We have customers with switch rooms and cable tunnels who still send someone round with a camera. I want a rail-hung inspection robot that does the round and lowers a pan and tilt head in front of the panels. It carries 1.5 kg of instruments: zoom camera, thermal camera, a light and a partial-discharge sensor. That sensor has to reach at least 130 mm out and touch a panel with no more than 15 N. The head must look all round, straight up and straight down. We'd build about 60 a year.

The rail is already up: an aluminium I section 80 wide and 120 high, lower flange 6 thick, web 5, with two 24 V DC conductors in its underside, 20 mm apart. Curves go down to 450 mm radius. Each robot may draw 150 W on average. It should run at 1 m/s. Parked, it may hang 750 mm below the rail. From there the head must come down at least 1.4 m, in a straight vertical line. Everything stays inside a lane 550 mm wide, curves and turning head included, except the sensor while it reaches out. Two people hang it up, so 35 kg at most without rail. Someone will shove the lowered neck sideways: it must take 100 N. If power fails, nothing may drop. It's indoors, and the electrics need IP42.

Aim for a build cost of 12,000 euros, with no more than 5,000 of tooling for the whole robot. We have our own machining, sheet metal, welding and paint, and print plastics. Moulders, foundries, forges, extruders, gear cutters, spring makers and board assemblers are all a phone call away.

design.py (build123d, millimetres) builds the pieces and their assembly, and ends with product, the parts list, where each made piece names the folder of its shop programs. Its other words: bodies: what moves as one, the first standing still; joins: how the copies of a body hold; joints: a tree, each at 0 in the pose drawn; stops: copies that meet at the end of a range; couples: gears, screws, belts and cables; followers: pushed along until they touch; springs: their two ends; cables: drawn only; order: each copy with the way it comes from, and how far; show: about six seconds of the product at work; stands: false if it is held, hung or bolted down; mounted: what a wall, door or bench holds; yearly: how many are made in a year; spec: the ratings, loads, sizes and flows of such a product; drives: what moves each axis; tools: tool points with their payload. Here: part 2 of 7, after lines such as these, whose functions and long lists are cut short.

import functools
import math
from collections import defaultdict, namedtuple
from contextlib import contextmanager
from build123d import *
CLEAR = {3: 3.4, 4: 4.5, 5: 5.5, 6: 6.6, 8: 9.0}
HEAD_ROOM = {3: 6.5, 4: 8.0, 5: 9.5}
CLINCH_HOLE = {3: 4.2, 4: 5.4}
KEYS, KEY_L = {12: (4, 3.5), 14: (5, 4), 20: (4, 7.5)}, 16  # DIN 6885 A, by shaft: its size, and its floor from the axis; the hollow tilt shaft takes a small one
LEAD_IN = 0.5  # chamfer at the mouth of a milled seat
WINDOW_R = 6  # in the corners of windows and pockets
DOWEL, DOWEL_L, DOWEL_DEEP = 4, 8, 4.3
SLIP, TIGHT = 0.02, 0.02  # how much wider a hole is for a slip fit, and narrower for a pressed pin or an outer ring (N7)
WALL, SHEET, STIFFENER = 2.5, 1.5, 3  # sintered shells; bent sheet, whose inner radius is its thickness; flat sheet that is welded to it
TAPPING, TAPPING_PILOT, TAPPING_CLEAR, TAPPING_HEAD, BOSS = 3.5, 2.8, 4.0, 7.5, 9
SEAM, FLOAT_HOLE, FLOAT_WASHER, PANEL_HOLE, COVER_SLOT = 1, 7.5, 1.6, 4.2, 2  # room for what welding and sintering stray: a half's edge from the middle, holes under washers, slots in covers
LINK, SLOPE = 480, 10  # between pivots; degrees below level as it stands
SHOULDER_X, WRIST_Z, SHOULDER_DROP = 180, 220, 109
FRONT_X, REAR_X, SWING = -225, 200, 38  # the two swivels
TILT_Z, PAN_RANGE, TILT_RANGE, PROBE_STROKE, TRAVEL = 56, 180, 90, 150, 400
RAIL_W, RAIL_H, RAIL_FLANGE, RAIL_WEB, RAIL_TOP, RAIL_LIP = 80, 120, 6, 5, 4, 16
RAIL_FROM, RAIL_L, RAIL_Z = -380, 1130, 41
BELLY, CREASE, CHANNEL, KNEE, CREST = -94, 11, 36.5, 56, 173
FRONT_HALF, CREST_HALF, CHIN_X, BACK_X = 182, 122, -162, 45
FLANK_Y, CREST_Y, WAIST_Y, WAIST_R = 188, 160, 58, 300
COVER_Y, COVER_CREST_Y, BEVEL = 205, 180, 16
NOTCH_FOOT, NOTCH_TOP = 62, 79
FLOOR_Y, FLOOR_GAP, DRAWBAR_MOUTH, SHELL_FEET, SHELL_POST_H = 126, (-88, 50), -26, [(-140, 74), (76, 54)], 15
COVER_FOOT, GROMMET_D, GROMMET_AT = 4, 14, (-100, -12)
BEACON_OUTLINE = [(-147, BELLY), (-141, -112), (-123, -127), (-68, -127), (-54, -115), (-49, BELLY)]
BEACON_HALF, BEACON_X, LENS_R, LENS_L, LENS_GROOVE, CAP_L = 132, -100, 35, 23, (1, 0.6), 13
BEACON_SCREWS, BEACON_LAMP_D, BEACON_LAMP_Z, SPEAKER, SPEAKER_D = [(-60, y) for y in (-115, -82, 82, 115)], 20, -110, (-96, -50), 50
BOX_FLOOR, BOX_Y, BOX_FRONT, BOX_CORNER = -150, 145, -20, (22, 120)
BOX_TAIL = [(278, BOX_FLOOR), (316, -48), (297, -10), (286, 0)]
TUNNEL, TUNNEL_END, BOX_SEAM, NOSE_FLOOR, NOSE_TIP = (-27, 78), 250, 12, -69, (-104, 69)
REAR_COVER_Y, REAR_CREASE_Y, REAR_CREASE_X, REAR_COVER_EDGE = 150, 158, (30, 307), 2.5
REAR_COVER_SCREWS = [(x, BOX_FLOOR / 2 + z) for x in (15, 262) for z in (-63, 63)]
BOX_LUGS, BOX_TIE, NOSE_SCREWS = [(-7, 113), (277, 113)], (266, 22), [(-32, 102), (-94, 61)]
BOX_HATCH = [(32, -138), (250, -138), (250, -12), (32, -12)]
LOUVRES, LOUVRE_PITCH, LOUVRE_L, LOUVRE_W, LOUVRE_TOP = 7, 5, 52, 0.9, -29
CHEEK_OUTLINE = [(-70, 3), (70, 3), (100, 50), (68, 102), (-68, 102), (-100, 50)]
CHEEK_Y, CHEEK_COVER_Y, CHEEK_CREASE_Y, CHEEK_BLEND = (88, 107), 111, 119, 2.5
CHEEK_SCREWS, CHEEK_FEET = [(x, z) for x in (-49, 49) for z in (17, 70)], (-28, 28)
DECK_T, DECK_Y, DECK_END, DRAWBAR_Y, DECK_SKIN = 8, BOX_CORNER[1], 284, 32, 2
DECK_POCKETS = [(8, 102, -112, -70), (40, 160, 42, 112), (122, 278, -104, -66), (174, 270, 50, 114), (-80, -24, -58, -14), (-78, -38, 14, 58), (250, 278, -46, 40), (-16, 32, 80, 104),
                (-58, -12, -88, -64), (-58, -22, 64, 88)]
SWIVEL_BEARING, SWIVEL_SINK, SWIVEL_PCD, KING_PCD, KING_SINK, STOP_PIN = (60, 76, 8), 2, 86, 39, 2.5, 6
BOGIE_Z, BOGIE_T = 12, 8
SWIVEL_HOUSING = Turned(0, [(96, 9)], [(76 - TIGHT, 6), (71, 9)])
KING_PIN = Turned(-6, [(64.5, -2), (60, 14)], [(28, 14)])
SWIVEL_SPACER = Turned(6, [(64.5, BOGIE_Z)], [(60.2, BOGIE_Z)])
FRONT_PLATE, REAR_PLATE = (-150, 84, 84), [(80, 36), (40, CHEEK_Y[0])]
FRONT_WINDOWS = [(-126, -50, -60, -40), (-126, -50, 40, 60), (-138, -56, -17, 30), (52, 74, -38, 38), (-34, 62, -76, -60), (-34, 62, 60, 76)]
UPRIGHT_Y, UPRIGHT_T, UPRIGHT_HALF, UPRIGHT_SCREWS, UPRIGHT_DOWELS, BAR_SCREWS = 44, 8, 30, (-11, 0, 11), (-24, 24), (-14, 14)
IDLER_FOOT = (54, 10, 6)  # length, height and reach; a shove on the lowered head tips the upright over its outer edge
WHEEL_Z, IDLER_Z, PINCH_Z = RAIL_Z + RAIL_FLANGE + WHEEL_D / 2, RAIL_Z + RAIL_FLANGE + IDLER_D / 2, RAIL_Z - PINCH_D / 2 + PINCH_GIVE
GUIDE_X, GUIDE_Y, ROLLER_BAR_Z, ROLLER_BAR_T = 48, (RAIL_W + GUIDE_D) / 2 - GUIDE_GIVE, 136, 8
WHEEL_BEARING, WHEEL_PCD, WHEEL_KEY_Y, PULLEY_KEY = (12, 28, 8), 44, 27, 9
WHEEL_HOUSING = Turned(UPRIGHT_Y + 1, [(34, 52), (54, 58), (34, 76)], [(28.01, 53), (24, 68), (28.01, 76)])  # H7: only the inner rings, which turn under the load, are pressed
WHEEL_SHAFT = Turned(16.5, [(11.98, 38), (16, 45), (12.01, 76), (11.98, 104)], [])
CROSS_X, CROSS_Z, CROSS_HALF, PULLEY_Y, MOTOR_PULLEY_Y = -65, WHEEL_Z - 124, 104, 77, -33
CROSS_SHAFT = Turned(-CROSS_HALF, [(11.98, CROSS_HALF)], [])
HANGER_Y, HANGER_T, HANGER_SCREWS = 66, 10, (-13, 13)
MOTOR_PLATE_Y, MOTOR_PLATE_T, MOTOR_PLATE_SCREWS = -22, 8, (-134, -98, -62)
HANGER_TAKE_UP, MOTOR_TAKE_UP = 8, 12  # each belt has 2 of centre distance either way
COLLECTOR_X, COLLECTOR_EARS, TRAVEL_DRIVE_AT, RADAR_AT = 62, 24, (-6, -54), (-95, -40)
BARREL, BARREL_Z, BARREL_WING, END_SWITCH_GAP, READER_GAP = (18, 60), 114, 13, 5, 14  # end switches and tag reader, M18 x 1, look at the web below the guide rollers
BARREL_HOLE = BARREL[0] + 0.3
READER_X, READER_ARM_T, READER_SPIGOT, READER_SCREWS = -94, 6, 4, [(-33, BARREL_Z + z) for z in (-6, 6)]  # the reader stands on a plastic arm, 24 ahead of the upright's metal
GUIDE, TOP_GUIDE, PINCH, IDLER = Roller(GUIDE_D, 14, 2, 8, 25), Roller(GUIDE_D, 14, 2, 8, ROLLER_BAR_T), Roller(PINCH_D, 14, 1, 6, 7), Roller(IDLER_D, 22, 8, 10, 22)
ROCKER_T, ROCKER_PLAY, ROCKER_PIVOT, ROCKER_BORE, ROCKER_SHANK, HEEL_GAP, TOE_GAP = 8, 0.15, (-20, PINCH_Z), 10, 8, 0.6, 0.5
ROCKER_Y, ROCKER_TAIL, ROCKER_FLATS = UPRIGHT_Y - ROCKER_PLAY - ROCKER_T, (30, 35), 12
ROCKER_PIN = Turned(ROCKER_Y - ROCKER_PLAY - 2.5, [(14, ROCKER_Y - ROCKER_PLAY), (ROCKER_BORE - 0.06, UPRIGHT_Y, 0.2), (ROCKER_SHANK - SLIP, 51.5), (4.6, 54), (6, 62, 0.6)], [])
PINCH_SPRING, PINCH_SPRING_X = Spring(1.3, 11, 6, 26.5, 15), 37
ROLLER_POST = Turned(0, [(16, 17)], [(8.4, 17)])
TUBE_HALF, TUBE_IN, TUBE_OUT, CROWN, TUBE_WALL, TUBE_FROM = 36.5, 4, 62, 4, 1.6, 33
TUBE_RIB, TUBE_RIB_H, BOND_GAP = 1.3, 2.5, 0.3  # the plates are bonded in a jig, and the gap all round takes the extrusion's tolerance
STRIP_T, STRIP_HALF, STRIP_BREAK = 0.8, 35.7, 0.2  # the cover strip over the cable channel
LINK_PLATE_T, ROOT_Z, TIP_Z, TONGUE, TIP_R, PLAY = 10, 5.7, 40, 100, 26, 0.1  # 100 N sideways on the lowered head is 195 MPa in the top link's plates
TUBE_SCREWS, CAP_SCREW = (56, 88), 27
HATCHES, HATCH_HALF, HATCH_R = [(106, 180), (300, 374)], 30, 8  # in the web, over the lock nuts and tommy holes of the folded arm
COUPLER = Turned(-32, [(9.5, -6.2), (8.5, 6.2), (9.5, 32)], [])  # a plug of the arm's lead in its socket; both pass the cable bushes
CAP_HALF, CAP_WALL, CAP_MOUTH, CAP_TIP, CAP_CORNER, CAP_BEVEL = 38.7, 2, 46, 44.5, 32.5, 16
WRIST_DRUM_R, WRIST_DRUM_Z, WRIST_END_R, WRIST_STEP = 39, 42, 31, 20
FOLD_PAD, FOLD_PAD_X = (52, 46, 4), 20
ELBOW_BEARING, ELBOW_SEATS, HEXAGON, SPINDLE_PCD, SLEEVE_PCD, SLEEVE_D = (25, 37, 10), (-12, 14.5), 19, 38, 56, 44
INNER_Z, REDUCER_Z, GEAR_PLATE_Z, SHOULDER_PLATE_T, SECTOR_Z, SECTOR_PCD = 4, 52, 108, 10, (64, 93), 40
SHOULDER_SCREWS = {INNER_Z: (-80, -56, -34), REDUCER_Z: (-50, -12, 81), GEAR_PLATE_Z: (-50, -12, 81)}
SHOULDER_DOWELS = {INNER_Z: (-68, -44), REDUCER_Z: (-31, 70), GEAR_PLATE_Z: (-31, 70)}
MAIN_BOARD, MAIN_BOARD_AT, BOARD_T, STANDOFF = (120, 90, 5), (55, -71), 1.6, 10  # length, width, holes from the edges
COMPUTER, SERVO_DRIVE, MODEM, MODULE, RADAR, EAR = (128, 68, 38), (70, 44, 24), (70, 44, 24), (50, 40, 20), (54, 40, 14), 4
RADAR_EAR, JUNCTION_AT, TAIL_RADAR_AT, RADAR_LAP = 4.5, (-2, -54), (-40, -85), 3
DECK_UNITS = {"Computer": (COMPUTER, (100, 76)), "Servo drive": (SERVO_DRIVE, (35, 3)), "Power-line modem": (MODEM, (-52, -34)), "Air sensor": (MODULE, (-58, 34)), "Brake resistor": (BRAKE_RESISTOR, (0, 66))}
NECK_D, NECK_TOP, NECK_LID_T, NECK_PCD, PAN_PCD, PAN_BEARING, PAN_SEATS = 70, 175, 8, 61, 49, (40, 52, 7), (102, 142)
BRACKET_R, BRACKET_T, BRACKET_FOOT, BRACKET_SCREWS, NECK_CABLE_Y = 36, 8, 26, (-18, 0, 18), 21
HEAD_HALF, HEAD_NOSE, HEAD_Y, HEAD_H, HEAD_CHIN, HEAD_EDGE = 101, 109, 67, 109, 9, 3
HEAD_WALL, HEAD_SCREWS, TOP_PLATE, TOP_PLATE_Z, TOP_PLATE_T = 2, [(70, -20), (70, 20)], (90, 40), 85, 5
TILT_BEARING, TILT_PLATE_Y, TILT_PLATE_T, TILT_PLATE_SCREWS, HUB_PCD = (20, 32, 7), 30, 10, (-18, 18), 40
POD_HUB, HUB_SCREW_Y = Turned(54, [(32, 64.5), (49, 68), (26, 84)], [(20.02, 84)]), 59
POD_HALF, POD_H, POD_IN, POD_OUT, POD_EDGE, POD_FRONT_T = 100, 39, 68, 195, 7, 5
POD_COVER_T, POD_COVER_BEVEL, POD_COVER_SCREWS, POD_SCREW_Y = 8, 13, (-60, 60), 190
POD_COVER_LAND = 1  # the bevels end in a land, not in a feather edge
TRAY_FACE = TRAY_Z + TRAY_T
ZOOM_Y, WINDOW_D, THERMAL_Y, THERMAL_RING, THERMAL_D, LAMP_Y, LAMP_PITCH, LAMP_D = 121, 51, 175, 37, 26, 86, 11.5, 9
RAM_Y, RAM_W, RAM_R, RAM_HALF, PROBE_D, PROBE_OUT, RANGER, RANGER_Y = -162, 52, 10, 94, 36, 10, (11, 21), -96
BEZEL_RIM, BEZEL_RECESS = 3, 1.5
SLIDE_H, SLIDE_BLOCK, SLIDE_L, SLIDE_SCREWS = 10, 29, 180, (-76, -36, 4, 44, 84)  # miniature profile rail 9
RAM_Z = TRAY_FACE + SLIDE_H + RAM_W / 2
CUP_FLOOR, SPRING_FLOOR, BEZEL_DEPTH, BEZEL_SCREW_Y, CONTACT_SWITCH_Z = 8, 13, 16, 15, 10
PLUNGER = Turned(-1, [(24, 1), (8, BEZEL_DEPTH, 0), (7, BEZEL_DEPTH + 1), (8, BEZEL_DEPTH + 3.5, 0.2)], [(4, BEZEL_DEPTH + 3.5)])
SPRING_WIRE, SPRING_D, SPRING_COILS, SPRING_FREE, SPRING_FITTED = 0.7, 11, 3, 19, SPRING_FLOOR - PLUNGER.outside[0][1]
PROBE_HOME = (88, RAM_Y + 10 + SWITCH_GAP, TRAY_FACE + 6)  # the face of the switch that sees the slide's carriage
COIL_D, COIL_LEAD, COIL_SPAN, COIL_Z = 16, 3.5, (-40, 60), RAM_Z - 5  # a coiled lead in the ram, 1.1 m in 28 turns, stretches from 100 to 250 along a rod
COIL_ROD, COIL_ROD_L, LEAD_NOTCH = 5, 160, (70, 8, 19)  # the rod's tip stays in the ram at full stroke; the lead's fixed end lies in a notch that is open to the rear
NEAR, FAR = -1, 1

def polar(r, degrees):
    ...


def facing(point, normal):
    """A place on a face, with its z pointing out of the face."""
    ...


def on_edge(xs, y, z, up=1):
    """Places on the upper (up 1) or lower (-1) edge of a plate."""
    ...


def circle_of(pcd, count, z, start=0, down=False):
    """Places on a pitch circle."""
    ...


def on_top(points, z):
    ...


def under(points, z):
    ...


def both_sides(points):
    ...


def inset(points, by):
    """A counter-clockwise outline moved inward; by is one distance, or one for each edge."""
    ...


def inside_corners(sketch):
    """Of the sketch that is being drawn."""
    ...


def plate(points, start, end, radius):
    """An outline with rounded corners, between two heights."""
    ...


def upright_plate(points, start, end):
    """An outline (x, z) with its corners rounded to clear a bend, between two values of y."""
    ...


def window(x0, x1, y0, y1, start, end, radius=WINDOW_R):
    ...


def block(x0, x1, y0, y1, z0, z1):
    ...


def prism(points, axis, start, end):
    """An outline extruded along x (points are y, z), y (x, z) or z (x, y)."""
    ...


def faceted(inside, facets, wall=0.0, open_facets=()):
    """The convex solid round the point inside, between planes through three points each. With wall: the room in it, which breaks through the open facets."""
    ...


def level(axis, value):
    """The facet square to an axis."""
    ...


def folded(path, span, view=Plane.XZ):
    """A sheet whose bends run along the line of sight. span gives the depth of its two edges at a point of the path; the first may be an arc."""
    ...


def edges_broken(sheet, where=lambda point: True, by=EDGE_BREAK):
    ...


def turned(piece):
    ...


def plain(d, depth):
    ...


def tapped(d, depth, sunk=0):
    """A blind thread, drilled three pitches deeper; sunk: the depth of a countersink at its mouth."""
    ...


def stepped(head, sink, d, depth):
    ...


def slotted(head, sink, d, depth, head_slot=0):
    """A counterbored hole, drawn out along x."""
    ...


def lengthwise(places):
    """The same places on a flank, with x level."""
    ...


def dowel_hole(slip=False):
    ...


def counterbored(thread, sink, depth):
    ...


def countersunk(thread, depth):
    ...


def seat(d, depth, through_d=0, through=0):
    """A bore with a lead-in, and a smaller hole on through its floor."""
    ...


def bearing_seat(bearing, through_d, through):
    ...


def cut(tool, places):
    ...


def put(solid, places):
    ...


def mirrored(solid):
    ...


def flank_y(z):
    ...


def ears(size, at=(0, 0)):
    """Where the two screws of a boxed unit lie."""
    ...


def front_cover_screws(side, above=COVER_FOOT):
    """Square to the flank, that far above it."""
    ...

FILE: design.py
def front_cover_body(wall):
    rim = [(-FRONT_HALF, FLANK_Y, CREASE), (-FRONT_HALF, flank_y(KNEE), KNEE), (-CREST_HALF, CREST_Y, CREST)]
    crease, crest = (BEVEL - FRONT_HALF, COVER_Y, CREASE), (10 - CREST_HALF, COVER_CREST_Y, CREST - BEVEL)
    rear = lambda *points: tuple((-x, y, z) for x, y, z in points)
    front_bevels = [(rim[0], rim[1], crease), (rim[1], rim[2], crest)]
    back, chin_foot, notch_foot = (rim[0], rim[2], *rear(rim[0])), (CHIN_X, FLANK_Y, BELLY), (NOTCH_FOOT, FLANK_Y, BELLY)
    upper = [(crease, crest, *rear(crease)), (rim[2], crest, *rear(rim[2])), *front_bevels, *[rear(*f) for f in front_bevels], level("z", CREASE), back]
    notch = (notch_foot, (NOTCH_TOP, FLANK_Y, CREASE), (NOTCH_TOP - BEVEL, COVER_Y, CREASE))
    lower = [level("y", COVER_Y), (chin_foot, rim[0], crease), (chin_foot, notch_foot, (0, COVER_Y, BELLY + BEVEL)), notch, level("z", CREASE + 2.2 * wall), level("y", FLANK_Y)]
    return faceted((0, 190, 60), upper, wall, [back]), faceted((0, 195, -40), lower, wall, lower[-1:])


@functools.cache
def make_far_front_cover():
    with BuildPart() as cover:
        add(front_cover_body(0))
        outside = cover.part
        add(front_cover_body(WALL), mode=Mode.SUBTRACT)
        add([outside & (at * Pos(0, 0, 20) * plain(BOSS + 3 + COVER_SLOT, 21 + COVER_FOOT)) for at in front_cover_screws(FAR)])
        cut(slotted(HEAD_ROOM[4], 20, CLEAR[4] + 0.3, 21 + COVER_FOOT, COVER_SLOT), lengthwise(front_cover_screws(FAR, 20 + COVER_FOOT)))
    return cover.part


def make_near_front_cover():
    return mirrored(make_far_front_cover())


def beacon_screws():
    return under(BEACON_SCREWS, BELLY - WALL)


def make_beacon_housing():
    with BuildPart() as housing:
        add(prism(BEACON_OUTLINE, "y", -BEACON_HALF, BEACON_HALF))
        outside = housing.part
        add(prism(inset(BEACON_OUTLINE, [WALL] * 5 + [-1]), "y", WALL - BEACON_HALF, BEACON_HALF - WALL), mode=Mode.SUBTRACT)
        add([outside & (at * plain(BOSS + 3, 40)) for at in on_top(BEACON_SCREWS, BELLY)])
        cut(slotted(8.5, 40, 3.8, 40 + WALL), [at * Pos(0, 0, 40) * Rot(0, 0, 90) for at in beacon_screws()])
        cut(plain(BEACON_LAMP_D + 0.2, 4), [facing((BEACON_X, BEACON_HALF * side, BEACON_LAMP_Z), (0, side, 0)) for side in (NEAR, FAR)])
        with BuildSketch(Plane.XY.offset(BEACON_OUTLINE[2][1])):  # the loudspeaker's slots
            with Locations(SPEAKER), GridLocations(8, 0, 4, 1):
                SlotOverall(34, 3, rotation=90)
        extrude(amount=WALL, mode=Mode.SUBTRACT)
    return housing.part


def half_drum(radius, length, rim, closed):
    with BuildPart() as drum:
        Cylinder(radius, length, align=(Align.CENTER, Align.CENTER, Align.MIN))
        if rim:
            chamfer(drum.edges().sort_by(Axis.Z)[-1], rim)
        split(bisect_by=Plane.XZ, keep=Keep.TOP)
        with BuildSketch():
            Circle(radius - WALL - rim / 2)
            with Locations((0, radius - WALL)):
                Rectangle(2 * radius, 2 * radius, mode=Mode.SUBTRACT)
        extrude(amount=length - WALL * closed, mode=Mode.SUBTRACT)
    return drum.part


def make_beacon_lens():
    width, depth = LENS_GROOVE
    with BuildPart() as lens:
        add(half_drum(LENS_R, LENS_L, 0, False))
        add(make_ring(2 * (LENS_R - depth), 2 * (LENS_R + depth), width, (LENS_L - width) / 2), mode=Mode.SUBTRACT)
    return lens.part


def make_beacon_cap():
    return half_drum(LENS_R + 1, CAP_L, 3, True)


# ================================================================ Rear box: two welded halves of sheet, and their covers

DECK_OUTLINE = [(DECK_END, -DECK_Y), (DECK_END, DECK_Y), (BOX_FRONT, DECK_Y), NOSE_TIP, (NOSE_TIP[0], -NOSE_TIP[1]), (BOX_FRONT, -DECK_Y)]
BOX_PLAN = [(400, -BOX_Y), (400, BOX_Y), (BOX_CORNER[0], BOX_Y), (BOX_FRONT, BOX_CORNER[1]), (BOX_FRONT, -BOX_CORNER[1]), (BOX_CORNER[0], -BOX_Y)]
BOX_SIDE = [(BOX_FRONT, BOX_FLOOR), *BOX_TAIL, (BOX_FRONT, 0)]
TRAY_PATH = [(BOX_FRONT + SHEET / 2, -DECK_T - 0.3), *inset(BOX_SIDE, SHEET / 2)[:4], (BOX_TAIL[-1][0], -0.7)]
CORNER_SLOPE = (BOX_Y - BOX_CORNER[1]) / (BOX_CORNER[0] - BOX_FRONT)
FROM_ABOVE = Plane(origin=(0, 0, 0), x_dir=(1, 0, 0), z_dir=(0, 0, -1))


def rear_side_path(side):
    front, corner = inset(BOX_PLAN, SHEET / 2)[3:1:-1]
    return [(x, -y * side) for x, y in ((front[0] + 2.5, front[1] + 2.5 * CORNER_SLOPE), corner, (BOX_TAIL[1][0], corner[1]))]


def rear_cover_screws(side, above=WALL):
    """Square to the box's side or to its slanted corner, that far above it."""
    short_of = [(max(BOX_CORNER[0] - x, 0), x, z) for x, z in REAR_COVER_SCREWS]
    return [facing((x, (BOX_Y - by * CORNER_SLOPE) * side, z), (-CORNER_SLOPE * (by > 0), side, 0)) * Pos(0, 0, above) for by, x, z in short_of]


def tail_radar():
    """Its face, inside the tail; it looks back and 20 degrees down"""
    (x0, z0), (x1, z1), (y, z) = *BOX_TAIL[:2], TAIL_RADAR_AT
    return Plane(origin=(x0 + (x1 - x0) * (z - z0) / (z1 - z0), y, z), x_dir=(0, -1, 0), z_dir=(z0 - z1, 0, x1 - x0)).location * Pos(0, 0, SHEET)


def rear_tray(side):
    """Front wall, floor and tail."""
    with BuildPart() as tray:
        add(folded(TRAY_PATH, lambda x, z: sorted((BOX_SEAM + SEAM * side, BOX_Y * side))))
        add(prism([(-40, BOX_CORNER[1] * side), (BOX_FRONT + 2 * SHEET, BOX_CORNER[1] * side), (BOX_FRONT + 2 * SHEET, (BOX_CORNER[1] + 2 * SHEET * CORNER_SLOPE) * side), (BOX_CORNER[0], BOX_Y * side), (-40, BOX_Y * side)], "z", BOX_FLOOR, 0), mode=Mode.SUBTRACT)
        add(block(BOX_FRONT - 1, TUNNEL_END, *TUNNEL, BOX_FLOOR - 1, NOSE_FLOOR + WALL), mode=Mode.SUBTRACT)  # the top link swings through here
        add(block(BOX_FRONT - 1, BOX_FRONT + 5, -90, 90, NOSE_FLOOR + WALL, 1), mode=Mode.SUBTRACT)
        cut(plain(FLOAT_HOLE, SHEET), under([BOX_TIE], BOX_FLOOR))
    return tray.part


def make_near_rear_tray():
    x, y = (size / 2 - RADAR_LAP for size in RADAR[:2])
    with BuildPart() as tray:
        add(rear_tray(NEAR))
        cut(window(-x, x, -y, y, -2 * SHEET, SHEET, 3), [tail_radar()])
        cut(plain(CLINCH_HOLE[3], 3 * SHEET), [tail_radar() * at for at in on_top(ears(RADAR), SHEET)])
    return edges_broken(tray.part)


def make_far_rear_tray():
    return edges_broken(rear_tray(FAR))


def rear_side(side):
    with BuildPart() as wall:
        add(folded(rear_side_path(side), lambda x, y: (BOX_FLOOR + SHEET, 0), FROM_ABOVE))
        add(upright_plate(inset(BOX_SIDE, [SHEET] * 4 + [0, -9]), -BOX_Y, BOX_Y), mode=Mode.INTERSECT)
        add(upright_plate(BOX_HATCH, -BOX_Y, BOX_Y), mode=Mode.SUBTRACT)
        cut(plain(CLINCH_HOLE[3], SHEET), rear_cover_screws(side, 0))
    return wall.part


def make_near_rear_side():
    return rear_side(NEAR)


def make_far_rear_side():
    return rear_side(FAR)


def make_rear_top():
    """Lies on the deck's edge, and the half hangs on it; the near one is the same piece, turned over."""
    end, inner = BOX_TAIL[-1][0], DECK_Y - 14
    with BuildPart() as top:
        add(plate([(BOX_FRONT, inner), (end, inner), (end, BOX_Y), *BOX_PLAN[2:4]], -SHEET / 2, SHEET / 2, 2))
        cut(plain(FLOAT_HOLE, SHEET), on_top(BOX_LUGS, SHEET / 2))
    return edges_broken(top.part)


def make_near_tunnel_wall():
    front, floor = BOX_FRONT + SHEET, BOX_FLOOR + SHEET
    return upright_plate([(front, floor), (100, floor), (100, NOSE_FLOOR), (front, NOSE_FLOOR)], TUNNEL[0] - SHEET, TUNNEL[0])


def make_far_tunnel_wall():
    front, floor = BOX_FRONT + SHEET, BOX_FLOOR + SHEET
    return upright_plate([(front, floor), (TUNNEL_END, floor), (TUNNEL_END, NOSE_FLOOR - 12), (SHOULDER_X, NOSE_FLOOR), (front, NOSE_FLOOR)], TUNNEL[1], TUNNEL[1] + SHEET)


def make_rear_tie():
    """Laps from the near half over the far one."""
    with BuildPart() as tie:
        add(window(BOX_TIE[0] - 7, BOX_TIE[0] + 7, BOX_SEAM - 24, BOX_TIE[1] + 7, BOX_FLOOR + SHEET, BOX_FLOOR + SHEET + STIFFENER, 2))
        cut(plain(CLINCH_HOLE[4], STIFFENER), under([BOX_TIE], BOX_FLOOR + SHEET))
    return tie.part


def rear_cover_body(wall):
    middle, end = BOX_FLOOR / 2, BOX_TAIL[0][0]
    front, tip = ((x, REAR_CREASE_Y, middle) for x in REAR_CREASE_X)
    corner = [(BOX_FRONT + 2, BOX_CORNER[1] + 6, z) for z in (0, BOX_FLOOR)]
    facets = [(front, tip, (0, REAR_COVER_Y, z)) for z in (0, BOX_FLOOR)] + [(tip, (end, REAR_COVER_Y, z), (end, 0, z)) for z in (0, BOX_FLOOR)]
    facets += [((0, REAR_COVER_Y - REAR_COVER_EDGE, z), (1, REAR_COVER_Y - REAR_COVER_EDGE, z), (0, REAR_COVER_Y, z + REAR_COVER_EDGE * up)) for z, up in ((0, -1), (BOX_FLOOR, 1))]
    facets += [(*corner, front), level("x", corner[0][0]), level("z", 0), level("z", BOX_FLOOR), level("y", BOX_CORNER[1])]
    return faceted((150, 140, middle), facets, wall, facets[-1:])


@functools.cache
def make_far_rear_cover():
    with BuildPart() as cover:
        add(rear_cover_body(0))
        add(rear_cover_body(WALL), mode=Mode.SUBTRACT)
        add([rear_cover_body(0) & (at * plain(BOSS + 3, 24)) for at in rear_cover_screws(FAR, 20)])
        add(prism(BOX_PLAN, "z", BOX_FLOOR - 1, 1), mode=Mode.SUBTRACT)
        cut(slotted(8.5, 20, 3.8, 21 + WALL), lengthwise(rear_cover_screws(FAR, 20 + WALL)))
    return cover.part


def make_near_rear_cover():
    return mirrored(make_far_rear_cover())


def make_nose():
    plan = [(BOX_FRONT - 0.3, -DECK_Y), (BOX_FRONT - 0.3, DECK_Y), NOSE_TIP, (NOSE_TIP[0], -NOSE_TIP[1])]
    with BuildPart() as nose:
        add(prism(plan, "z", NOSE_FLOOR, -DECK_T))
        chamfer([e for e in nose.edges().group_by(Axis.Z)[0] if e.center().X < BOX_FRONT - 1], 3)
        add(prism(inset(plan, [-1, WALL, WALL, WALL]), "z", NOSE_FLOOR + 3, 0), mode=Mode.SUBTRACT)
        add([prism(plan, "z", NOSE_FLOOR, -DECK_T) & (at * plain(BOSS + 8, 12)) for at in on_top(both_sides(NOSE_SCREWS), -DECK_T)])
        cut(plain(TAPPING_PILOT, 13), on_top(both_sides(NOSE_SCREWS), -DECK_T))
        add(block(NOSE_TIP[0] - 1, NOSE_TIP[0] + 5, -14, 14, -26, 0), mode=Mode.SUBTRACT)  # cables to the front section
        for side in (NEAR, FAR):
            along = Vector(BOX_FRONT - NOSE_TIP[0], (DECK_Y - NOSE_TIP[1]) * side).normalized()
            with BuildSketch(Plane(origin=Vector(BOX_FRONT, DECK_Y * side, LOUVRE_TOP) - along * (18 + LOUVRE_L / 2), x_dir=along * -side, z_dir=(-abs(along.Y), along.X * side, 0))):
                with Locations(*[(0, -LOUVRE_PITCH * k) for k in range(LOUVRES)]):
                    Rectangle(LOUVRE_L, LOUVRE_W)
            extrude(amount=4, both=True, mode=Mode.SUBTRACT)
    return nose.part


def cheek_screws():
    return [facing((x, CHEEK_Y[1] + WALL, z), (0, 1, 0)) for x, z in CHEEK_SCREWS]


def cheek_feet():
    return [facing((x, CHEEK_Y[0] + 4, BOGIE_Z + BOGIE_T / 2), (0, 1, 0)) for x in CHEEK_FEET]


def make_rear_cheek():
    with BuildPart() as cheek:
        add(prism(CHEEK_OUTLINE, "y", *CHEEK_Y))
        add(prism(inset(CHEEK_OUTLINE, WALL), "y", CHEEK_Y[0] + WALL, CHEEK_Y[1]), mode=Mode.SUBTRACT)
        put(plain(BOSS, CHEEK_Y[1] - CHEEK_Y[0]), [at * Pos(0, 0, -WALL) for at in cheek_screws()])
        put(plain(12, 4), cheek_feet())
        cut(plain(TAPPING_PILOT, 15), cheek_screws())
        cut(plain(CLEAR[4], 4), cheek_feet())
    return cheek.part


def cheek_cover_body(wall):
    crease = [(x, CHEEK_CREASE_Y, CHEEK_OUTLINE[2][1]) for x in (0, 1)]
    facets = [(*crease, (0, CHEEK_COVER_Y, z)) for z in (CHEEK_OUTLINE[0][1], CHEEK_OUTLINE[3][1])]
    facets += [((a[0], 0, a[1]), (a[0], 1, a[1]), (b[0], 0, b[1])) for a, b in zip(CHEEK_OUTLINE, CHEEK_OUTLINE[1:] + CHEEK_OUTLINE[:1])] + [level("y", CHEEK_Y[1])]
    return faceted((0, 110, 50), facets, wall, facets[-1:])


def make_cheek_cover():
    with BuildPart() as cover:
        add(cheek_cover_body(0))
        upper, lower = cover.faces().sort_by(Axis.Y)[-2:]
        fillet([edge for edge in upper.edges() + lower.edges() if edge not in upper.edges() or edge not in lower.edges()], CHEEK_BLEND)
        add(cheek_cover_body(WALL), mode=Mode.SUBTRACT)
        add([cheek_cover_body(0) & (at * Pos(0, 0, 12) * plain(BOSS + 3, 12 + WALL)) for at in cheek_screws()])
        cut(stepped(TAPPING_HEAD + 0.5, 12, TAPPING_CLEAR, 12 + WALL), [at * Pos(0, 0, 12) for at in cheek_screws()])
    return cover.part


# ================================================================ Links: tube and caps

TUBE_OUTLINE = [(-TUBE_HALF, TUBE_IN), (TUBE_HALF, TUBE_IN), (TUBE_HALF, TUBE_OUT), (0, TUBE_OUT + CROWN), (-TUBE_HALF, TUBE_OUT)]
TUBE_ROOM = TUBE_HALF - TUBE_WALL
WEB_Z = TIP_Z + LINK_PLATE_T + PLAY
WEB_TOP = WEB_Z + TUBE_WALL
LEAD_Z = WEB_TOP + COUPLER.outside[0][0] / 2
CROWN_ANGLE = math.atan2(CROWN, TUBE_HALF)


def under_strip(y):
    return y, TUBE_OUT + CROWN - STRIP_T / math.cos(CROWN_ANGLE) - abs(y) * math.tan(CROWN_ANGLE)


def tube_section():
    """Outside and void of the extrusion: a closed box for the chain, with ribs that hold the plates, and on it an open channel for the cable."""
    outside = [(TUBE_HALF, TUBE_IN), under_strip(TUBE_HALF), under_strip(TUBE_ROOM), (TUBE_ROOM, WEB_TOP)]
    void, groove = [(TUBE_ROOM, TUBE_IN + TUBE_WALL)], LINK_PLATE_T + 2 * BOND_GAP
    for z in (TUBE_IN + TUBE_WALL + groove, WEB_Z - groove - TUBE_RIB):
        void += [(TUBE_ROOM, z), (TUBE_ROOM - TUBE_RIB_H, z), (TUBE_ROOM - TUBE_RIB_H, z + TUBE_RIB), (TUBE_ROOM, z + TUBE_RIB)]
    return [half + [(-y, z) for y, z in half[::-1]] for half in (outside, void + [(TUBE_ROOM, WEB_Z)])]

def edge_screws(xs, z, half=TUBE_HALF):
    return [facing((x, half * side, z), (0, side, 0)) for side in (1, -1) for x in xs]


ROOT_MIDDLE, TIP_MIDDLE = ROOT_Z + LINK_PLATE_T / 2, TIP_Z + LINK_PLATE_T / 2
AT_TIP = Pos(LINK, 0, 0) * Rot(0, 0, 180)


def guide_screws(half=TUBE_HALF):
    return edge_screws([LINK / 2], WEB_TOP + 4.5, half)


def make_link_tube():
    outside, void = tube_section()
    with BuildPart() as tube:
        with BuildSketch(Plane.YZ.offset(TUBE_FROM)):
            Polygon(*outside, align=None)
            Polygon(*void, align=None, mode=Mode.SUBTRACT)
        extrude(amount=LINK - 2 * TUBE_FROM)
        cut(countersunk(4, 3), edge_screws(TUBE_SCREWS, ROOT_MIDDLE) + edge_screws([LINK - x for x in TUBE_SCREWS], TIP_MIDDLE))
        cut(countersunk(3, 3), guide_screws())
        add([window(*span, -HATCH_HALF, HATCH_HALF, WEB_Z, WEB_TOP, HATCH_R) for span in HATCHES], mode=Mode.SUBTRACT)
    return tube.part


def make_cover_strip():
    """Its ends lie under the caps, and the cable guide holds its middle."""
    underside = [under_strip(y) for y in (-STRIP_HALF, 0, STRIP_HALF)]
    with BuildPart() as strip:
        with BuildSketch(Plane.YZ.offset(TUBE_FROM)) as section:
            Polygon(*underside, *[(y, z + STRIP_T / math.cos(CROWN_ANGLE)) for y, z in underside[::-1]], align=None)
            fillet(section.vertices().sort_by(Axis.Y)[-2:], 2 * STRIP_T)
        extrude(amount=LINK - 2 * TUBE_FROM)
    return edges_broken(strip.part, lambda point: abs(point.X - LINK / 2) < 1, STRIP_BREAK)


def cap_section(wall):
    grown = CAP_HALF - TUBE_HALF - wall
    return inset(TUBE_OUTLINE, [0] + [-grown] * 4)


def knuckle(wall):
    """The hexagonal end of a link, with its two bevels."""
    top = TUBE_OUT + CROWN + CAP_HALF - TUBE_HALF
    facets = []
    for side in (1, -1):
        tip, corner = (-CAP_TIP, 0, top - CAP_BEVEL), (-CAP_CORNER, CAP_HALF * side, top - CROWN - CAP_BEVEL)
        facets += [(tip, corner, (-CAP_TIP, 0, 0)), (tip, corner, (CAP_BEVEL - CAP_TIP, 0, top))]
    return faceted((0, 0, 30), facets, wall) & prism(cap_section(wall), "x", -60, CAP_MOUTH)


def inner_wall(outside):
    """Closes a tip cap toward the next link; its slot passes over the sleeve."""
    with BuildPart() as wall:
        add(outside & block(-60, TUBE_FROM - 0.3, -50, 50, TUBE_IN, TUBE_IN + CAP_WALL))
        with BuildSketch():
            with Locations((40, 0)):
                SlotCenterToCenter(80, SLEEVE_D + 2)
        extrude(amount=10, mode=Mode.SUBTRACT)
    return wall.part


def make_root_cap():
    with BuildPart() as cap:
        add(knuckle(0))
        add(knuckle(CAP_WALL), mode=Mode.SUBTRACT)
        cut(countersunk(3, 3), edge_screws([CAP_SCREW], ROOT_MIDDLE, CAP_HALF))
    return cap.part


def make_tip_cap():
    with BuildPart() as cap:
        add(knuckle(0))
        add(knuckle(CAP_WALL), mode=Mode.SUBTRACT)
        add(inner_wall(knuckle(0)))
        cut(countersunk(3, 3), edge_screws([CAP_SCREW], TIP_MIDDLE, CAP_HALF))
    return cap.part


def wrist_knuckle(wall):
    with BuildPart() as body:
        with BuildSketch():
            Circle(WRIST_DRUM_R - wall)
            Rectangle(CAP_MOUTH, 2 * (CAP_HALF - wall), align=(Align.MIN, Align.CENTER))
        extrude(amount=WRIST_DRUM_Z - wall)
        with BuildSketch():
            Circle(WRIST_END_R - wall)
            Rectangle(CAP_MOUTH, 2 * (WRIST_END_R - wall), align=(Align.MIN, Align.CENTER))
            with Locations((WRIST_STEP - 2 + wall, 0)):
                Rectangle(CAP_MOUTH, 2 * (CAP_HALF - wall), align=(Align.MIN, Align.CENTER))
        extrude(amount=80)
        add(prism(cap_section(wall), "x", -60, CAP_MOUTH), mode=Mode.INTERSECT)
    return body.part


def make_wrist_cap():
    with BuildPart() as cap:
        add(wrist_knuckle(0))
        add(wrist_knuckle(CAP_WALL), mode=Mode.SUBTRACT)
        add(inner_wall(wrist_knuckle(0)))
        add(block(0, 40, -TUBE_HALF - 0.2, TUBE_HALF + 0.2, TIP_Z - 1, WRIST_DRUM_Z + 1) & block(WRIST_STEP, 50, -50, 50, 0, 70), mode=Mode.SUBTRACT)
        cut(countersunk(3, 3), edge_screws([CAP_SCREW], TIP_MIDDLE, CAP_HALF))
    return cap.part


def make_fold_pad():
    """The rubber pad under the first knuckle; its hole leaves the cap's screw free."""
    with BuildPart() as pad:
        with BuildSketch():
            RectangleRounded(*FOLD_PAD[:2], 3)
            with Locations((FOLD_PAD_X - CAP_SCREW, TIP_MIDDLE - TUBE_OUT / 2)):
                Circle(4.25, mode=Mode.SUBTRACT)
        extrude(amount=FOLD_PAD[2])
    return pad.part


# The wrist bracket and its cover are drawn about the wrist: y up, z toward the far side.
BRACKET_DROP, BRACKET_MIDDLE = WRIST_Z - NECK_TOP, ROOT_Z + BRACKET_T / 2
WRIST_COVER_Z, WRIST_SCREW_UP = 44, 15


def bracket_outline(grown=0.0):
    with BuildSketch() as outline:
        Circle(BRACKET_R + grown)
        Polygon((-BRACKET_FOOT - grown, -BRACKET_DROP), (BRACKET_FOOT + grown, -BRACKET_DROP), polar(BRACKET_R + grown, -8), polar(BRACKET_R + grown, 188), align=None)
    return outline.sketch


def wrist_cover_body(wall):
    with BuildPart() as body:
        extrude(bracket_outline(0.3 + CAP_WALL - wall), amount=WRIST_COVER_Z - wall)
        split(bisect_by=Plane.XY.offset(ROOT_Z), keep=Keep.TOP)
        with BuildSketch(Plane.YZ.offset(-50)):
            Polygon((-BRACKET_DROP, 0), (-BRACKET_DROP, NECK_D / 2 - 1 - wall), (-8, WRIST_COVER_Z - wall), (10 - wall / 2, WRIST_COVER_Z - wall), (40 - wall, 20 - wall / 2), (40 - wall, 0), align=None)
        extrude(amount=100, mode=Mode.INTERSECT)
        with BuildSketch(Plane.XZ.offset(-50)):
            Polygon(*inset([(-39, 0), (39, 0), (39, 18), (18, 27), (7, WRIST_COVER_Z), (-7, WRIST_COVER_Z), (-18, 27), (-39, 18)], [0] + [wall] * 7), align=None)
        extrude(amount=100, mode=Mode.INTERSECT)
    return body.part


def wrist_cover_screws():
    """One low on the front flank, one high at the rear."""
    foot = Vector(BRACKET_FOOT, -BRACKET_DROP, BRACKET_MIDDLE)
    flank = (Vector(*polar(BRACKET_R, -8), BRACKET_MIDDLE) - foot).normalized()
    on_bracket = [facing(foot + flank * WRIST_SCREW_UP, (flank.Y, -flank.X, 0)), facing((*polar(BRACKET_R, 140), BRACKET_MIDDLE), (*polar(1, 140), 0))]
    return [at * Pos(0, 0, 0.3 + CAP_WALL) for at in on_bracket]


def make_wrist_cover():
    with BuildPart() as cover:
        add(wrist_cover_body(0))
        add(wrist_cover_body(CAP_WALL), mode=Mode.SUBTRACT)
        add(block(-50, 50, -50, 0.3 - BRACKET_DROP, 0, 60), mode=Mode.SUBTRACT)
        cut(plain(CLEAR[3], 4), wrist_cover_screws())
    return cover.part


# ================================================================ Head and pods: shells and covers


def head_body(wall):
    facets = [level("z", 0), level("z", HEAD_H), level("x", PLAY)]
    for side in (NEAR, FAR):
        nose, corner = (HEAD_NOSE, 0), (HEAD_HALF, HEAD_Y * side)
        facets += [level("y", HEAD_Y * side), ((*nose, 0), (*nose, 1), (*corner, 0)), ((*nose, HEAD_CHIN), (*corner, HEAD_CHIN), (HEAD_NOSE - HEAD_CHIN, 0, 0))]
        facets += [((*nose, HEAD_H - HEAD_EDGE), (*corner, HEAD_H - HEAD_EDGE), (HEAD_NOSE - HEAD_EDGE, 0, HEAD_H)), tuple((HEAD_HALF - HEAD_EDGE * k, (HEAD_Y - HEAD_EDGE * (1 - k)) * side, z) for k, z in ((0, 0), (0, 1), (1, 0)))]
        facets += [((0, HEAD_Y * side, z + rise), (1, HEAD_Y * side, z + rise), (0, (HEAD_Y - abs(rise)) * side, z)) for z, rise in ((0, 1.5), (HEAD_H, -1.5))]
    return faceted((50, 0, 50), facets, wall, [level("x", PLAY)])


def make_head_shell():
    """Half of the head; the other half is the same piece turned round."""
    with BuildPart() as shell:
        add(head_body(0))
        add(head_body(HEAD_WALL), mode=Mode.SUBTRACT)
        put(plain(11, HEAD_H - TOP_PLATE_Z - TOP_PLATE_T), on_top(HEAD_SCREWS, HEAD_H))
        cut(counterbored(4, 13, 20), on_top(HEAD_SCREWS, HEAD_H))
        cut(plain(NECK_D + 2, 4), on_top([(0, 0)], HEAD_H))
        cut(plain(POD_HUB.outside[1][0] + 2, 4), [facing((0, HEAD_Y * side, TILT_Z), (0, side, 0)) for side in (NEAR, FAR)])
    return shell.part


POD_SIDE = [(x * POD_HALF - x * dx, z * POD_H - z * dz) for x, z, order in ((1, -1, 1), (1, 1, -1), (-1, 1, 1), (-1, -1, -1)) for dx, dz in ((POD_EDGE, 0), (0, POD_EDGE))[::order]]
POD_ROOM = inset(POD_SIDE, [WALL] * 5 + [POD_FRONT_T] + [WALL] * 2)


def on_face(y, z=0.0, depth=0.0):
    """A place on a pod's front face, x across and y up."""
    return Plane(origin=(depth - POD_HALF, y, z), x_dir=(0, -1, 0), z_dir=(-1, 0, 0)).location


def pod_cover_screws(side):
    return [facing((x, POD_SCREW_Y * side, POD_H * up), (0, 0, up)) for up in (1, -1) for x in POD_COVER_SCREWS]


def hub_screws(side, y):
    return [facing((x, y * side, z), (0, -side, 0)) for x, z in (polar(HUB_PCD / 2, 45 + 90 * k) for k in range(4))]


def pod_shell(side):
    with BuildPart() as shell:
        add(prism(POD_SIDE, "y", *sorted((POD_IN * side, POD_OUT * side))))
        add(prism(POD_ROOM, "y", *sorted(((POD_IN + WALL) * side, POD_OUT * side))), mode=Mode.SUBTRACT)
        cut(plain(CLEAR[4], 4), hub_screws(side, POD_IN))
        cut(plain(POD_HUB.outside[2][0] + 0.4, 4), [facing((0, POD_IN * side, 0), (0, -side, 0))])
        cut(countersunk(3, 3), pod_cover_screws(side))
    return shell.part


def make_camera_pod():
    with BuildPart() as pod:
        add(pod_shell(FAR))
        cut(stepped(WINDOW_D + 0.4, 3.5, WINDOW_D - 6, 6), [on_face(ZOOM_Y)])
        cut(stepped(THERMAL_D - 5.6, 2, THERMAL_D - 10, 6), [on_face(THERMAL_Y)])
        with BuildSketch(Plane(on_face(THERMAL_Y))):
            Circle(THERMAL_RING / 2)
            Circle(THERMAL_D / 2, mode=Mode.SUBTRACT)
        with BuildSketch(Plane(on_face(LAMP_Y))):
            SlotCenterToCenter(2 * LAMP_PITCH, LAMP_D + 5, rotation=90)
        extrude(amount=-2.5, mode=Mode.SUBTRACT)
        cut(plain(LAMP_D + 0.4, 6), [on_face(LAMP_Y, LAMP_PITCH * k) for k in (-1, 0, 1)])
    return pod.part


def coil_rod_seat(depth=0.0):
    """On the probe pod's rear face, or that far inside it."""
    return facing((POD_HALF - depth, RAM_Y, COIL_Z), (1, 0, 0))


def make_probe_pod():
    with BuildPart() as pod:
        add(pod_shell(NEAR))
        with BuildSketch(Plane(on_face(RAM_Y, RAM_Z))):
            RectangleRounded(RAM_W + 1.2, RAM_W + 1.2, RAM_R + 0.6)
        with BuildSketch(Plane(on_face(RANGER_Y, RAM_Z))):
            Rectangle(RANGER[0] + 0.4, RANGER[1] + 0.4)
        extrude(amount=-POD_FRONT_T, mode=Mode.SUBTRACT)
        cut(plain(5, 0.8), on_top([(x, RAM_Y) for x in SLIDE_SCREWS], WALL - POD_H))  # under the tips of the slide's screws
        x, y, z = PROBE_HOME[0], RAM_Y + RAM_W / 2 + 1, PROBE_HOME[2]
        add(block(x - 5, POD_HALF - 1, y, y + 7, TRAY_FACE + 1, z + 5))  # holds the home switch
        cut(plain(5.2, 7), [facing((x, y, z), (0, -1, 0))])
        put(make_ring(COIL_ROD + 0.2, COIL_ROD + 9, WALL), [coil_rod_seat(2 * WALL)])
        cut(countersunk(3, WALL), [coil_rod_seat()])
    return pod.part


@functools.cache
def make_far_pod_cover():
    face = inset(POD_SIDE, [POD_COVER_BEVEL - 2, POD_COVER_BEVEL, POD_COVER_BEVEL - 2, POD_EDGE - 1] * 2)
    inserts = [at * Pos(0, 0, -WALL - PLAY) for at in pod_cover_screws(FAR)]
    with BuildPart() as cover:
        for y, outline in ((POD_OUT + POD_COVER_LAND, POD_SIDE), (POD_OUT + POD_COVER_T, face)):
            with BuildSketch(Plane.XZ.offset(-y)):
                Polygon(*outline, align=None)
        loft(ruled=True)
        add(prism(POD_SIDE, "y", POD_OUT, POD_OUT + POD_COVER_LAND))
        add(prism(inset(POD_ROOM, 0.3), "y", POD_OUT - 3, POD_OUT))  # the lip that locates it
        add(prism(inset(face, 0.5), "y", POD_OUT - 3, POD_OUT + POD_COVER_T - WALL), mode=Mode.SUBTRACT)
        add([block(x - 5, x + 5, POD_SCREW_Y - 5, POD_OUT + 2, up * (POD_H - WALL - PLAY), up * (POD_H - 9)) for x in POD_COVER_SCREWS for up in (1, -1)])
        cut(plain(4, 7), inserts)
    return cover.part


def make_near_pod_cover():
    return mirrored(make_far_pod_cover())


def bezel_screws(depth):
    return [on_face(RAM_Y + BEZEL_SCREW_Y * side, RAM_Z, depth) for side in (NEAR, FAR)]


def make_probe_bezel():
    """A cup in which the sensor slides; it closes the pod when the ram is in, and is its inner stop."""
    with BuildPart() as bezel:
        with BuildSketch(Plane(on_face(RAM_Y, RAM_Z))):
            RectangleRounded(RAM_W + 4, RAM_W + 4, RAM_R + 2)
        extrude(amount=2)
        with BuildSketch(Plane(on_face(RAM_Y, RAM_Z))):
            RectangleRounded(RAM_W, RAM_W, RAM_R)
        extrude(amount=-BEZEL_DEPTH)
        with BuildSketch(Plane(on_face(RAM_Y, RAM_Z, -2))):
            RectangleRounded(*[RAM_W + 4 - 2 * BEZEL_RIM] * 2, RAM_R + 2 - BEZEL_RIM)
        extrude(amount=-BEZEL_RECESS, mode=Mode.SUBTRACT)
        cut(plain(PROBE_D + 0.8, CUP_FLOOR + 2), [on_face(RAM_Y, RAM_Z, -2)])
        cut(stepped(SPRING_D + 0.8, SPRING_FLOOR, PLUNGER.outside[1][0] + 0.5, BEZEL_DEPTH), [on_face(RAM_Y, RAM_Z)])
        cut(stepped(6.2, 3.5, CLEAR[3], BEZEL_DEPTH), bezel_screws(CUP_FLOOR))
        cut(plain(5.2, BEZEL_DEPTH), [on_face(RAM_Y, RAM_Z + CONTACT_SWITCH_Z)])
    return bezel.part


def make_probe_plunger():
    return turned(PLUNGER)


def make_probe_spring():
    return make_ring(SPRING_D - 2 * SPRING_WIRE, SPRING_D, SPRING_FITTED)


# ================================================================ Deck and swivels

BOGIE_TOP = BOGIE_Z + BOGIE_T
ROCKER_MIDDLE, SPRING_SEAT_Z = ROCKER_Y + ROCKER_T / 2, ROCKER_TAIL[0] - PINCH_SPRING.fitted
UPRIGHT_MIDDLE, HANGER_MIDDLE, MOTOR_PLATE_MIDDLE = UPRIGHT_Y + UPRIGHT_T / 2, HANGER_Y + HANGER_T / 2, MOTOR_PLATE_Y - MOTOR_PLATE_T / 2


def board_holes(board, at=(0, 0)):
    length, width, margin = board
    return [(at[0] + x * (length / 2 - margin), at[1] + y * (width / 2 - margin)) for x in (-1, 1) for y in (-1, 1)]


def on_deck(table):
    """Where the shoulder plates' screws or dowels lie in the deck."""
    return [(SHOULDER_X + x, -z - SHOULDER_PLATE_T / 2) for z, xs in table.items() for x in xs]


def swivel_screws():
    return circle_of(SWIVEL_PCD, 6, -DECK_T, 30, down=True)


def king_screws(z):
    """Fore and aft, where a key passes between the wheels."""
    return on_top([polar(KING_PCD / 2, end + turn) for end in (0, 180) for turn in (-30, 0, 30)], z)


def make_deck():
    with BuildPart() as deck:
        with BuildSketch() as outline:
            Polygon(*DECK_OUTLINE, align=None)
            with Locations((FRONT_X, 0)):
                Circle(SWIVEL_HOUSING.outside[0][0] / 2)
                Rectangle(-FRONT_X, 2 * DRAWBAR_Y, align=(Align.MIN, Align.CENTER))
            fillet(inside_corners(outline), 12)
        extrude(amount=-DECK_T)
        add([window(*pocket, -DECK_T, -DECK_SKIN, 8) for pocket in DECK_POCKETS], mode=Mode.SUBTRACT)
        for x in (FRONT_X, REAR_X):
            cut(seat(SWIVEL_BEARING[1], SWIVEL_SINK, SWIVEL_HOUSING.inside[1][0], DECK_T), on_top([(x, 0)], 0))
            cut(plain(CLEAR[4], DECK_T), [Pos(x, 0, 0) * at for at in swivel_screws()])
        cut(countersunk(5, DECK_T), on_top(on_deck(SHOULDER_SCREWS), 0))
        cut(dowel_hole(slip=True), under(on_deck(SHOULDER_DOWELS), -DECK_T))
        cut(plain(CLEAR[4], DECK_T), on_top(both_sides(NOSE_SCREWS), 0))
        cut(plain(4, DECK_T), on_top(both_sides(BOX_LUGS), 0))
        cut(plain(3, DECK_T), on_top(board_holes(MAIN_BOARD, MAIN_BOARD_AT) + [p for unit in DECK_UNITS.values() for p in ears(*unit)], 0))
    return deck.part


def make_swivel_housing():
    top = SWIVEL_HOUSING.outside[0][1]
    with BuildPart() as housing:
        add(turned(SWIVEL_HOUSING))
        cut(plain(4, top), circle_of(SWIVEL_PCD, 6, top, 30))
        cut(plain(STOP_PIN - TIGHT, top), circle_of(SWIVEL_PCD, 1, top, 180))
    return housing.part


def make_king_pin():
    with BuildPart() as pin:
        add(turned(KING_PIN))
        cut(tapped(4, 12), king_screws(KING_PIN.outside[-1][1]))
    return pin.part


def make_swivel_spacer():
    return turned(SWIVEL_SPACER)


# ================================================================ Bogies


def upright_feet(xs):
    return both_sides([(x, UPRIGHT_MIDDLE) for x in xs])


def hanger_screws():
    return both_sides([(CROSS_X + x, HANGER_MIDDLE) for x in HANGER_SCREWS])


def motor_plate_screws():
    return [(x, MOTOR_PLATE_MIDDLE) for x in MOTOR_PLATE_SCREWS]


def guide_places():
    return both_sides([(-GUIDE_X, GUIDE_Y), (GUIDE_X, GUIDE_Y)])


def collector_screws():
    return both_sides([(-COLLECTOR_X, COLLECTOR_EARS), (COLLECTOR_X, COLLECTOR_EARS)])


def spring_seats(z):
    return on_top([(-PINCH_SPRING_X * side, ROCKER_MIDDLE * side) for side in (NEAR, FAR)], z)


def bogie_plate(half):
    """What both bogie plates have: the king pin's seat, the slot of the swing stop, the uprights' feet and the springs' seats. half: the far side's outline."""
    swing = SWING - math.degrees(0.5 / (SWIVEL_PCD / 2))  # the pin has 0.5 of play a side
    with BuildPart() as base:
        add(plate(half + [(x, -y) for x, y in half[::-1]], BOGIE_Z, BOGIE_TOP, 8))
        cut(seat(SWIVEL_BEARING[0] + SLIP, KING_SINK, KING_PIN.inside[0][0], BOGIE_T), under([(0, 0)], BOGIE_Z))
        cut(plain(CLEAR[4], BOGIE_T), king_screws(BOGIE_TOP))
        with BuildSketch(Plane.XY.offset(BOGIE_Z)):
            SlotArc(CenterArc((0, 0), SWIVEL_PCD / 2, 180 - swing, 2 * swing), STOP_PIN + 1)
        extrude(amount=BOGIE_T, mode=Mode.SUBTRACT)
        cut(counterbored(5, 5, BOGIE_T), under(upright_feet(UPRIGHT_SCREWS), BOGIE_Z))
        cut(dowel_hole(), on_top(upright_feet(UPRIGHT_DOWELS), BOGIE_TOP))
        cut(stepped(PINCH_SPRING.d + 0.6, BOGIE_TOP - SPRING_SEAT_Z, CLEAR[4], BOGIE_T), spring_seats(BOGIE_TOP))  # with a drain
    return base.part


def make_front_bogie_plate():
    with BuildPart() as base:
        add(bogie_plate([(x, FRONT_PLATE[2]) for x in FRONT_PLATE[1::-1]]))
        add([window(*span, BOGIE_Z, BOGIE_TOP) for span in FRONT_WINDOWS], mode=Mode.SUBTRACT)
        with BuildSketch(Plane.XY.offset(BOGIE_Z)):  # the hangers slide here to tension the wheels' belts, then the motor plate for its own
            for points, take_up in ((hanger_screws(), HANGER_TAKE_UP), (motor_plate_screws(), MOTOR_TAKE_UP)):
                with Locations(*points):
                    SlotCenterToCenter(take_up, CLEAR[5])
        extrude(amount=BOGIE_T, mode=Mode.SUBTRACT)
        cut(plain(4, BOGIE_T), on_top(both_sides(SHELL_FEET), BOGIE_TOP))
    return base.part


def make_rear_bogie_plate():
    with BuildPart() as base:
        add(bogie_plate(REAR_PLATE + [(-x, y) for x, y in REAR_PLATE[::-1]]))
        add([window(-34, 34, 58 * side, 73 * side, BOGIE_Z, BOGIE_TOP) for side in (NEAR, FAR)], mode=Mode.SUBTRACT)
        cut(plain(GUIDE.thread, BOGIE_T), on_top(guide_places(), BOGIE_TOP))
        cut(plain(4, BOGIE_T), on_top(collector_screws(), BOGIE_TOP))
        cut(tapped(4, 9), [at for side in (NEAR, FAR) for at in on_edge(CHEEK_FEET, CHEEK_Y[0] * side, BOGIE_Z + BOGIE_T / 2, side)])
    return base.part


def upright(outline):
    with BuildPart() as stand:
        add(plate(outline, UPRIGHT_Y, UPRIGHT_Y + UPRIGHT_T, 3))
        cut(tapped(5, 11), on_edge(UPRIGHT_SCREWS, BOGIE_TOP, UPRIGHT_MIDDLE, -1))
        cut(dowel_hole(slip=True), on_edge(UPRIGHT_DOWELS, BOGIE_TOP, UPRIGHT_MIDDLE, -1))
        cut(plain(ROCKER_SHANK + SLIP, UPRIGHT_T), under([ROCKER_PIVOT], UPRIGHT_Y))
    return stand.part


def housing_screws(z):
    return [Pos(0, WHEEL_Z, 0) * at for at in circle_of(WHEEL_PCD, 4, z, 45)]


def make_drive_upright():
    face, wing, low = UPRIGHT_Y + UPRIGHT_T, GUIDE_X + BARREL_WING, BARREL_Z - BARREL_WING
    half = [(UPRIGHT_HALF, BOGIE_TOP), (UPRIGHT_HALF, low), (wing, low), (wing, BARREL_Z + BARREL_WING), (UPRIGHT_HALF, ROLLER_BAR_Z)]
    with BuildPart() as stand:
        add(upright(half + [(-x, y) for x, y in half[::-1]]))
        cut(plain(BARREL_HOLE, UPRIGHT_T), on_top([(-GUIDE_X, BARREL_Z), (GUIDE_X, BARREL_Z)], face))
        cut(plain(3, UPRIGHT_T), on_top(READER_SCREWS, face))
        add(window(-18, 18, 43, 61, UPRIGHT_Y, face), mode=Mode.SUBTRACT)
        cut(seat(WHEEL_HOUSING.outside[0][0] + SLIP, UPRIGHT_T), on_top([(0, WHEEL_Z)], face))
        cut(plain(4, UPRIGHT_T), housing_screws(face))
        cut(tapped(5, 12), on_edge(BAR_SCREWS, ROLLER_BAR_Z, UPRIGHT_MIDDLE))
    return stand.part


def make_reader_arm():
    """Keeps the tag reader's antenna clear of metal; its spigot sits in the near upright's spare sensor hole."""
    face = UPRIGHT_Y + UPRIGHT_T
    with BuildPart() as arm:
        add(window(READER_X - BARREL_WING, READER_SCREWS[0][0] + WINDOW_R, BARREL_Z - BARREL_WING, BARREL_Z + BARREL_WING, face, face + READER_ARM_T))
        with BuildSketch(Plane.XY.offset(face)), Locations((-GUIDE_X, BARREL_Z)):
            Circle(BARREL[0] / 2)
        extrude(amount=-READER_SPIGOT)
        chamfer(arm.edges().sort_by(Axis.Z)[0], LEAD_IN)
        cut(plain(BARREL_HOLE + 2 * PLAY, READER_ARM_T), under([(READER_X, BARREL_Z)], face))
        cut(plain(CLEAR[3], READER_ARM_T), under(READER_SCREWS, face))
    return arm.part


def make_idler_upright():
    half = [(UPRIGHT_HALF, BOGIE_TOP), (UPRIGHT_HALF, RAIL_Z), (22, IDLER_Z + 14)]
    with BuildPart() as stand:
        add(upright(half + [(-x, y) for x, y in half[::-1]]))
        cut(plain(IDLER.thread + SLIP, UPRIGHT_T), under([(0, IDLER_Z)], UPRIGHT_Y))
        face, (length, height, reach) = UPRIGHT_Y + UPRIGHT_T, IDLER_FOOT
        add(block(-length / 2, length / 2, BOGIE_TOP, BOGIE_TOP + height, face, face + reach))
        cut(plain(16, reach), on_top([ROCKER_PIVOT], face + reach))  # room for a socket on the rocker's nut
    return stand.part


def rocker_tail(y):
    return facing((PINCH_SPRING_X, y, ROCKER_MIDDLE), (0, -1, 0))

def make_pinch_rocker():
    """Off the rail, its toe meets the bogie plate."""
    (x, _), (low, high), heel, toe, end = ROCKER_PIVOT, ROCKER_TAIL, RAIL_Z - HEEL_GAP, BOGIE_TOP + TOE_GAP, PINCH_SPRING_X + 8
    outline = [(x - 12, toe), (x - 4, toe), (6, PINCH_Z - 6.5), (24, low), (end, low), (end, high), (24, high), (x + 6, heel), (x - 6, heel), (x - 12, high)]
    with BuildPart() as rocker:
        add(plate(outline, ROCKER_Y, ROCKER_Y + ROCKER_T, 2.3))
        cut(plain(ROCKER_BORE + SLIP, ROCKER_T), under([ROCKER_PIVOT], ROCKER_Y))
        cut(plain(PINCH.thread, ROCKER_T), under([(0, PINCH_Z)], ROCKER_Y))
        cut(plain(DOWEL - TIGHT, high - low), [rocker_tail(low)])  # for the pin that keeps the spring
    return rocker.part


def make_rocker_pin():
    with BuildPart() as pin:
        add(turned(ROCKER_PIN))
        add([block(-7, 7, ROCKER_FLATS / 2 * side, 8 * side, ROCKER_PIN.start, ROCKER_PIN.outside[0][1]) for side in (-1, 1)], mode=Mode.SUBTRACT)  # flats for a spanner
    return pin.part


def make_pinch_spring():
    return make_ring(PINCH_SPRING.d - 2 * PINCH_SPRING.wire, PINCH_SPRING.d, PINCH_SPRING.fitted)


def make_roller_bar():
    top = ROLLER_BAR_Z + ROLLER_BAR_T
    with BuildPart() as bar:
        add(window(-GUIDE_X - 9, GUIDE_X + 9, RAIL_W / 2 + 1, GUIDE_Y + 8, ROLLER_BAR_Z, top))
        cut(countersunk(5, ROLLER_BAR_T), on_top([(x, UPRIGHT_MIDDLE) for x in BAR_SCREWS], top))
        cut(plain(GUIDE.thread, ROLLER_BAR_T), on_top([(-GUIDE_X, GUIDE_Y), (GUIDE_X, GUIDE_Y)], top))
    return bar.part


def make_roller_post():
    return turned(ROLLER_POST)


def make_wheel_housing():
    with BuildPart() as housing:
        add(turned(WHEEL_HOUSING))
        cut(plain(CLEAR[4], 6), circle_of(WHEEL_PCD, 4, WHEEL_HOUSING.outside[1][1], 45))
    return housing.part


WHEEL_SHAFT_KEYS = (WHEEL_KEY_Y, PULLEY_Y + PULLEY_KEY)
CROSS_SHAFT_KEYS = (-PULLEY_Y - PULLEY_KEY, PULLEY_KEY - MOTOR_PULLEY_Y, PULLEY_Y + PULLEY_KEY)


def on_key_seat(z, shaft=12):
    """The floor of a keyway on +x of a shaft."""
    return Plane(origin=(KEYS[shaft][1], 0, z), x_dir=(0, 0, 1), z_dir=(1, 0, 0)).location


def make_key(shaft=12, edge=0.2, length=KEY_L):
    size = KEYS[shaft][0]
    with BuildPart() as key:
        with BuildSketch():
            SlotOverall(length, size)
        extrude(amount=size)
        if edge:
            chamfer(key.edges().filter_by(Plane.XY), edge)
    return key.part


def make_wheel_shaft():
    with BuildPart() as shaft:
        add(turned(WHEEL_SHAFT))
        cut(make_key(edge=0), [on_key_seat(z) for z in WHEEL_SHAFT_KEYS])
        cut(tapped(5, 10), under([(0, 0)], WHEEL_SHAFT.start))
    return shaft.part


def make_cross_shaft():
    with BuildPart() as shaft:
        add(turned(CROSS_SHAFT))
        cut(make_key(edge=0), [on_key_seat(z) for z in CROSS_SHAFT_KEYS])
    return shaft.part


def make_hanger():
    """About the cross shaft."""
    half, top = WHEEL_BEARING[1] / 2 + 5, BOGIE_Z - CROSS_Z
    with BuildPart() as hanger:
        with BuildSketch(Plane.XY.offset(HANGER_Y)):
            Circle(half)
            Rectangle(2 * half, top, align=(Align.CENTER, Align.MIN))
        extrude(amount=HANGER_T)
        cut(bearing_seat(WHEEL_BEARING, 24, HANGER_T), on_top([(0, 0)], HANGER_Y + HANGER_T))
        cut(tapped(5, 11), on_edge(HANGER_SCREWS, top, HANGER_MIDDLE))
    return hanger.part
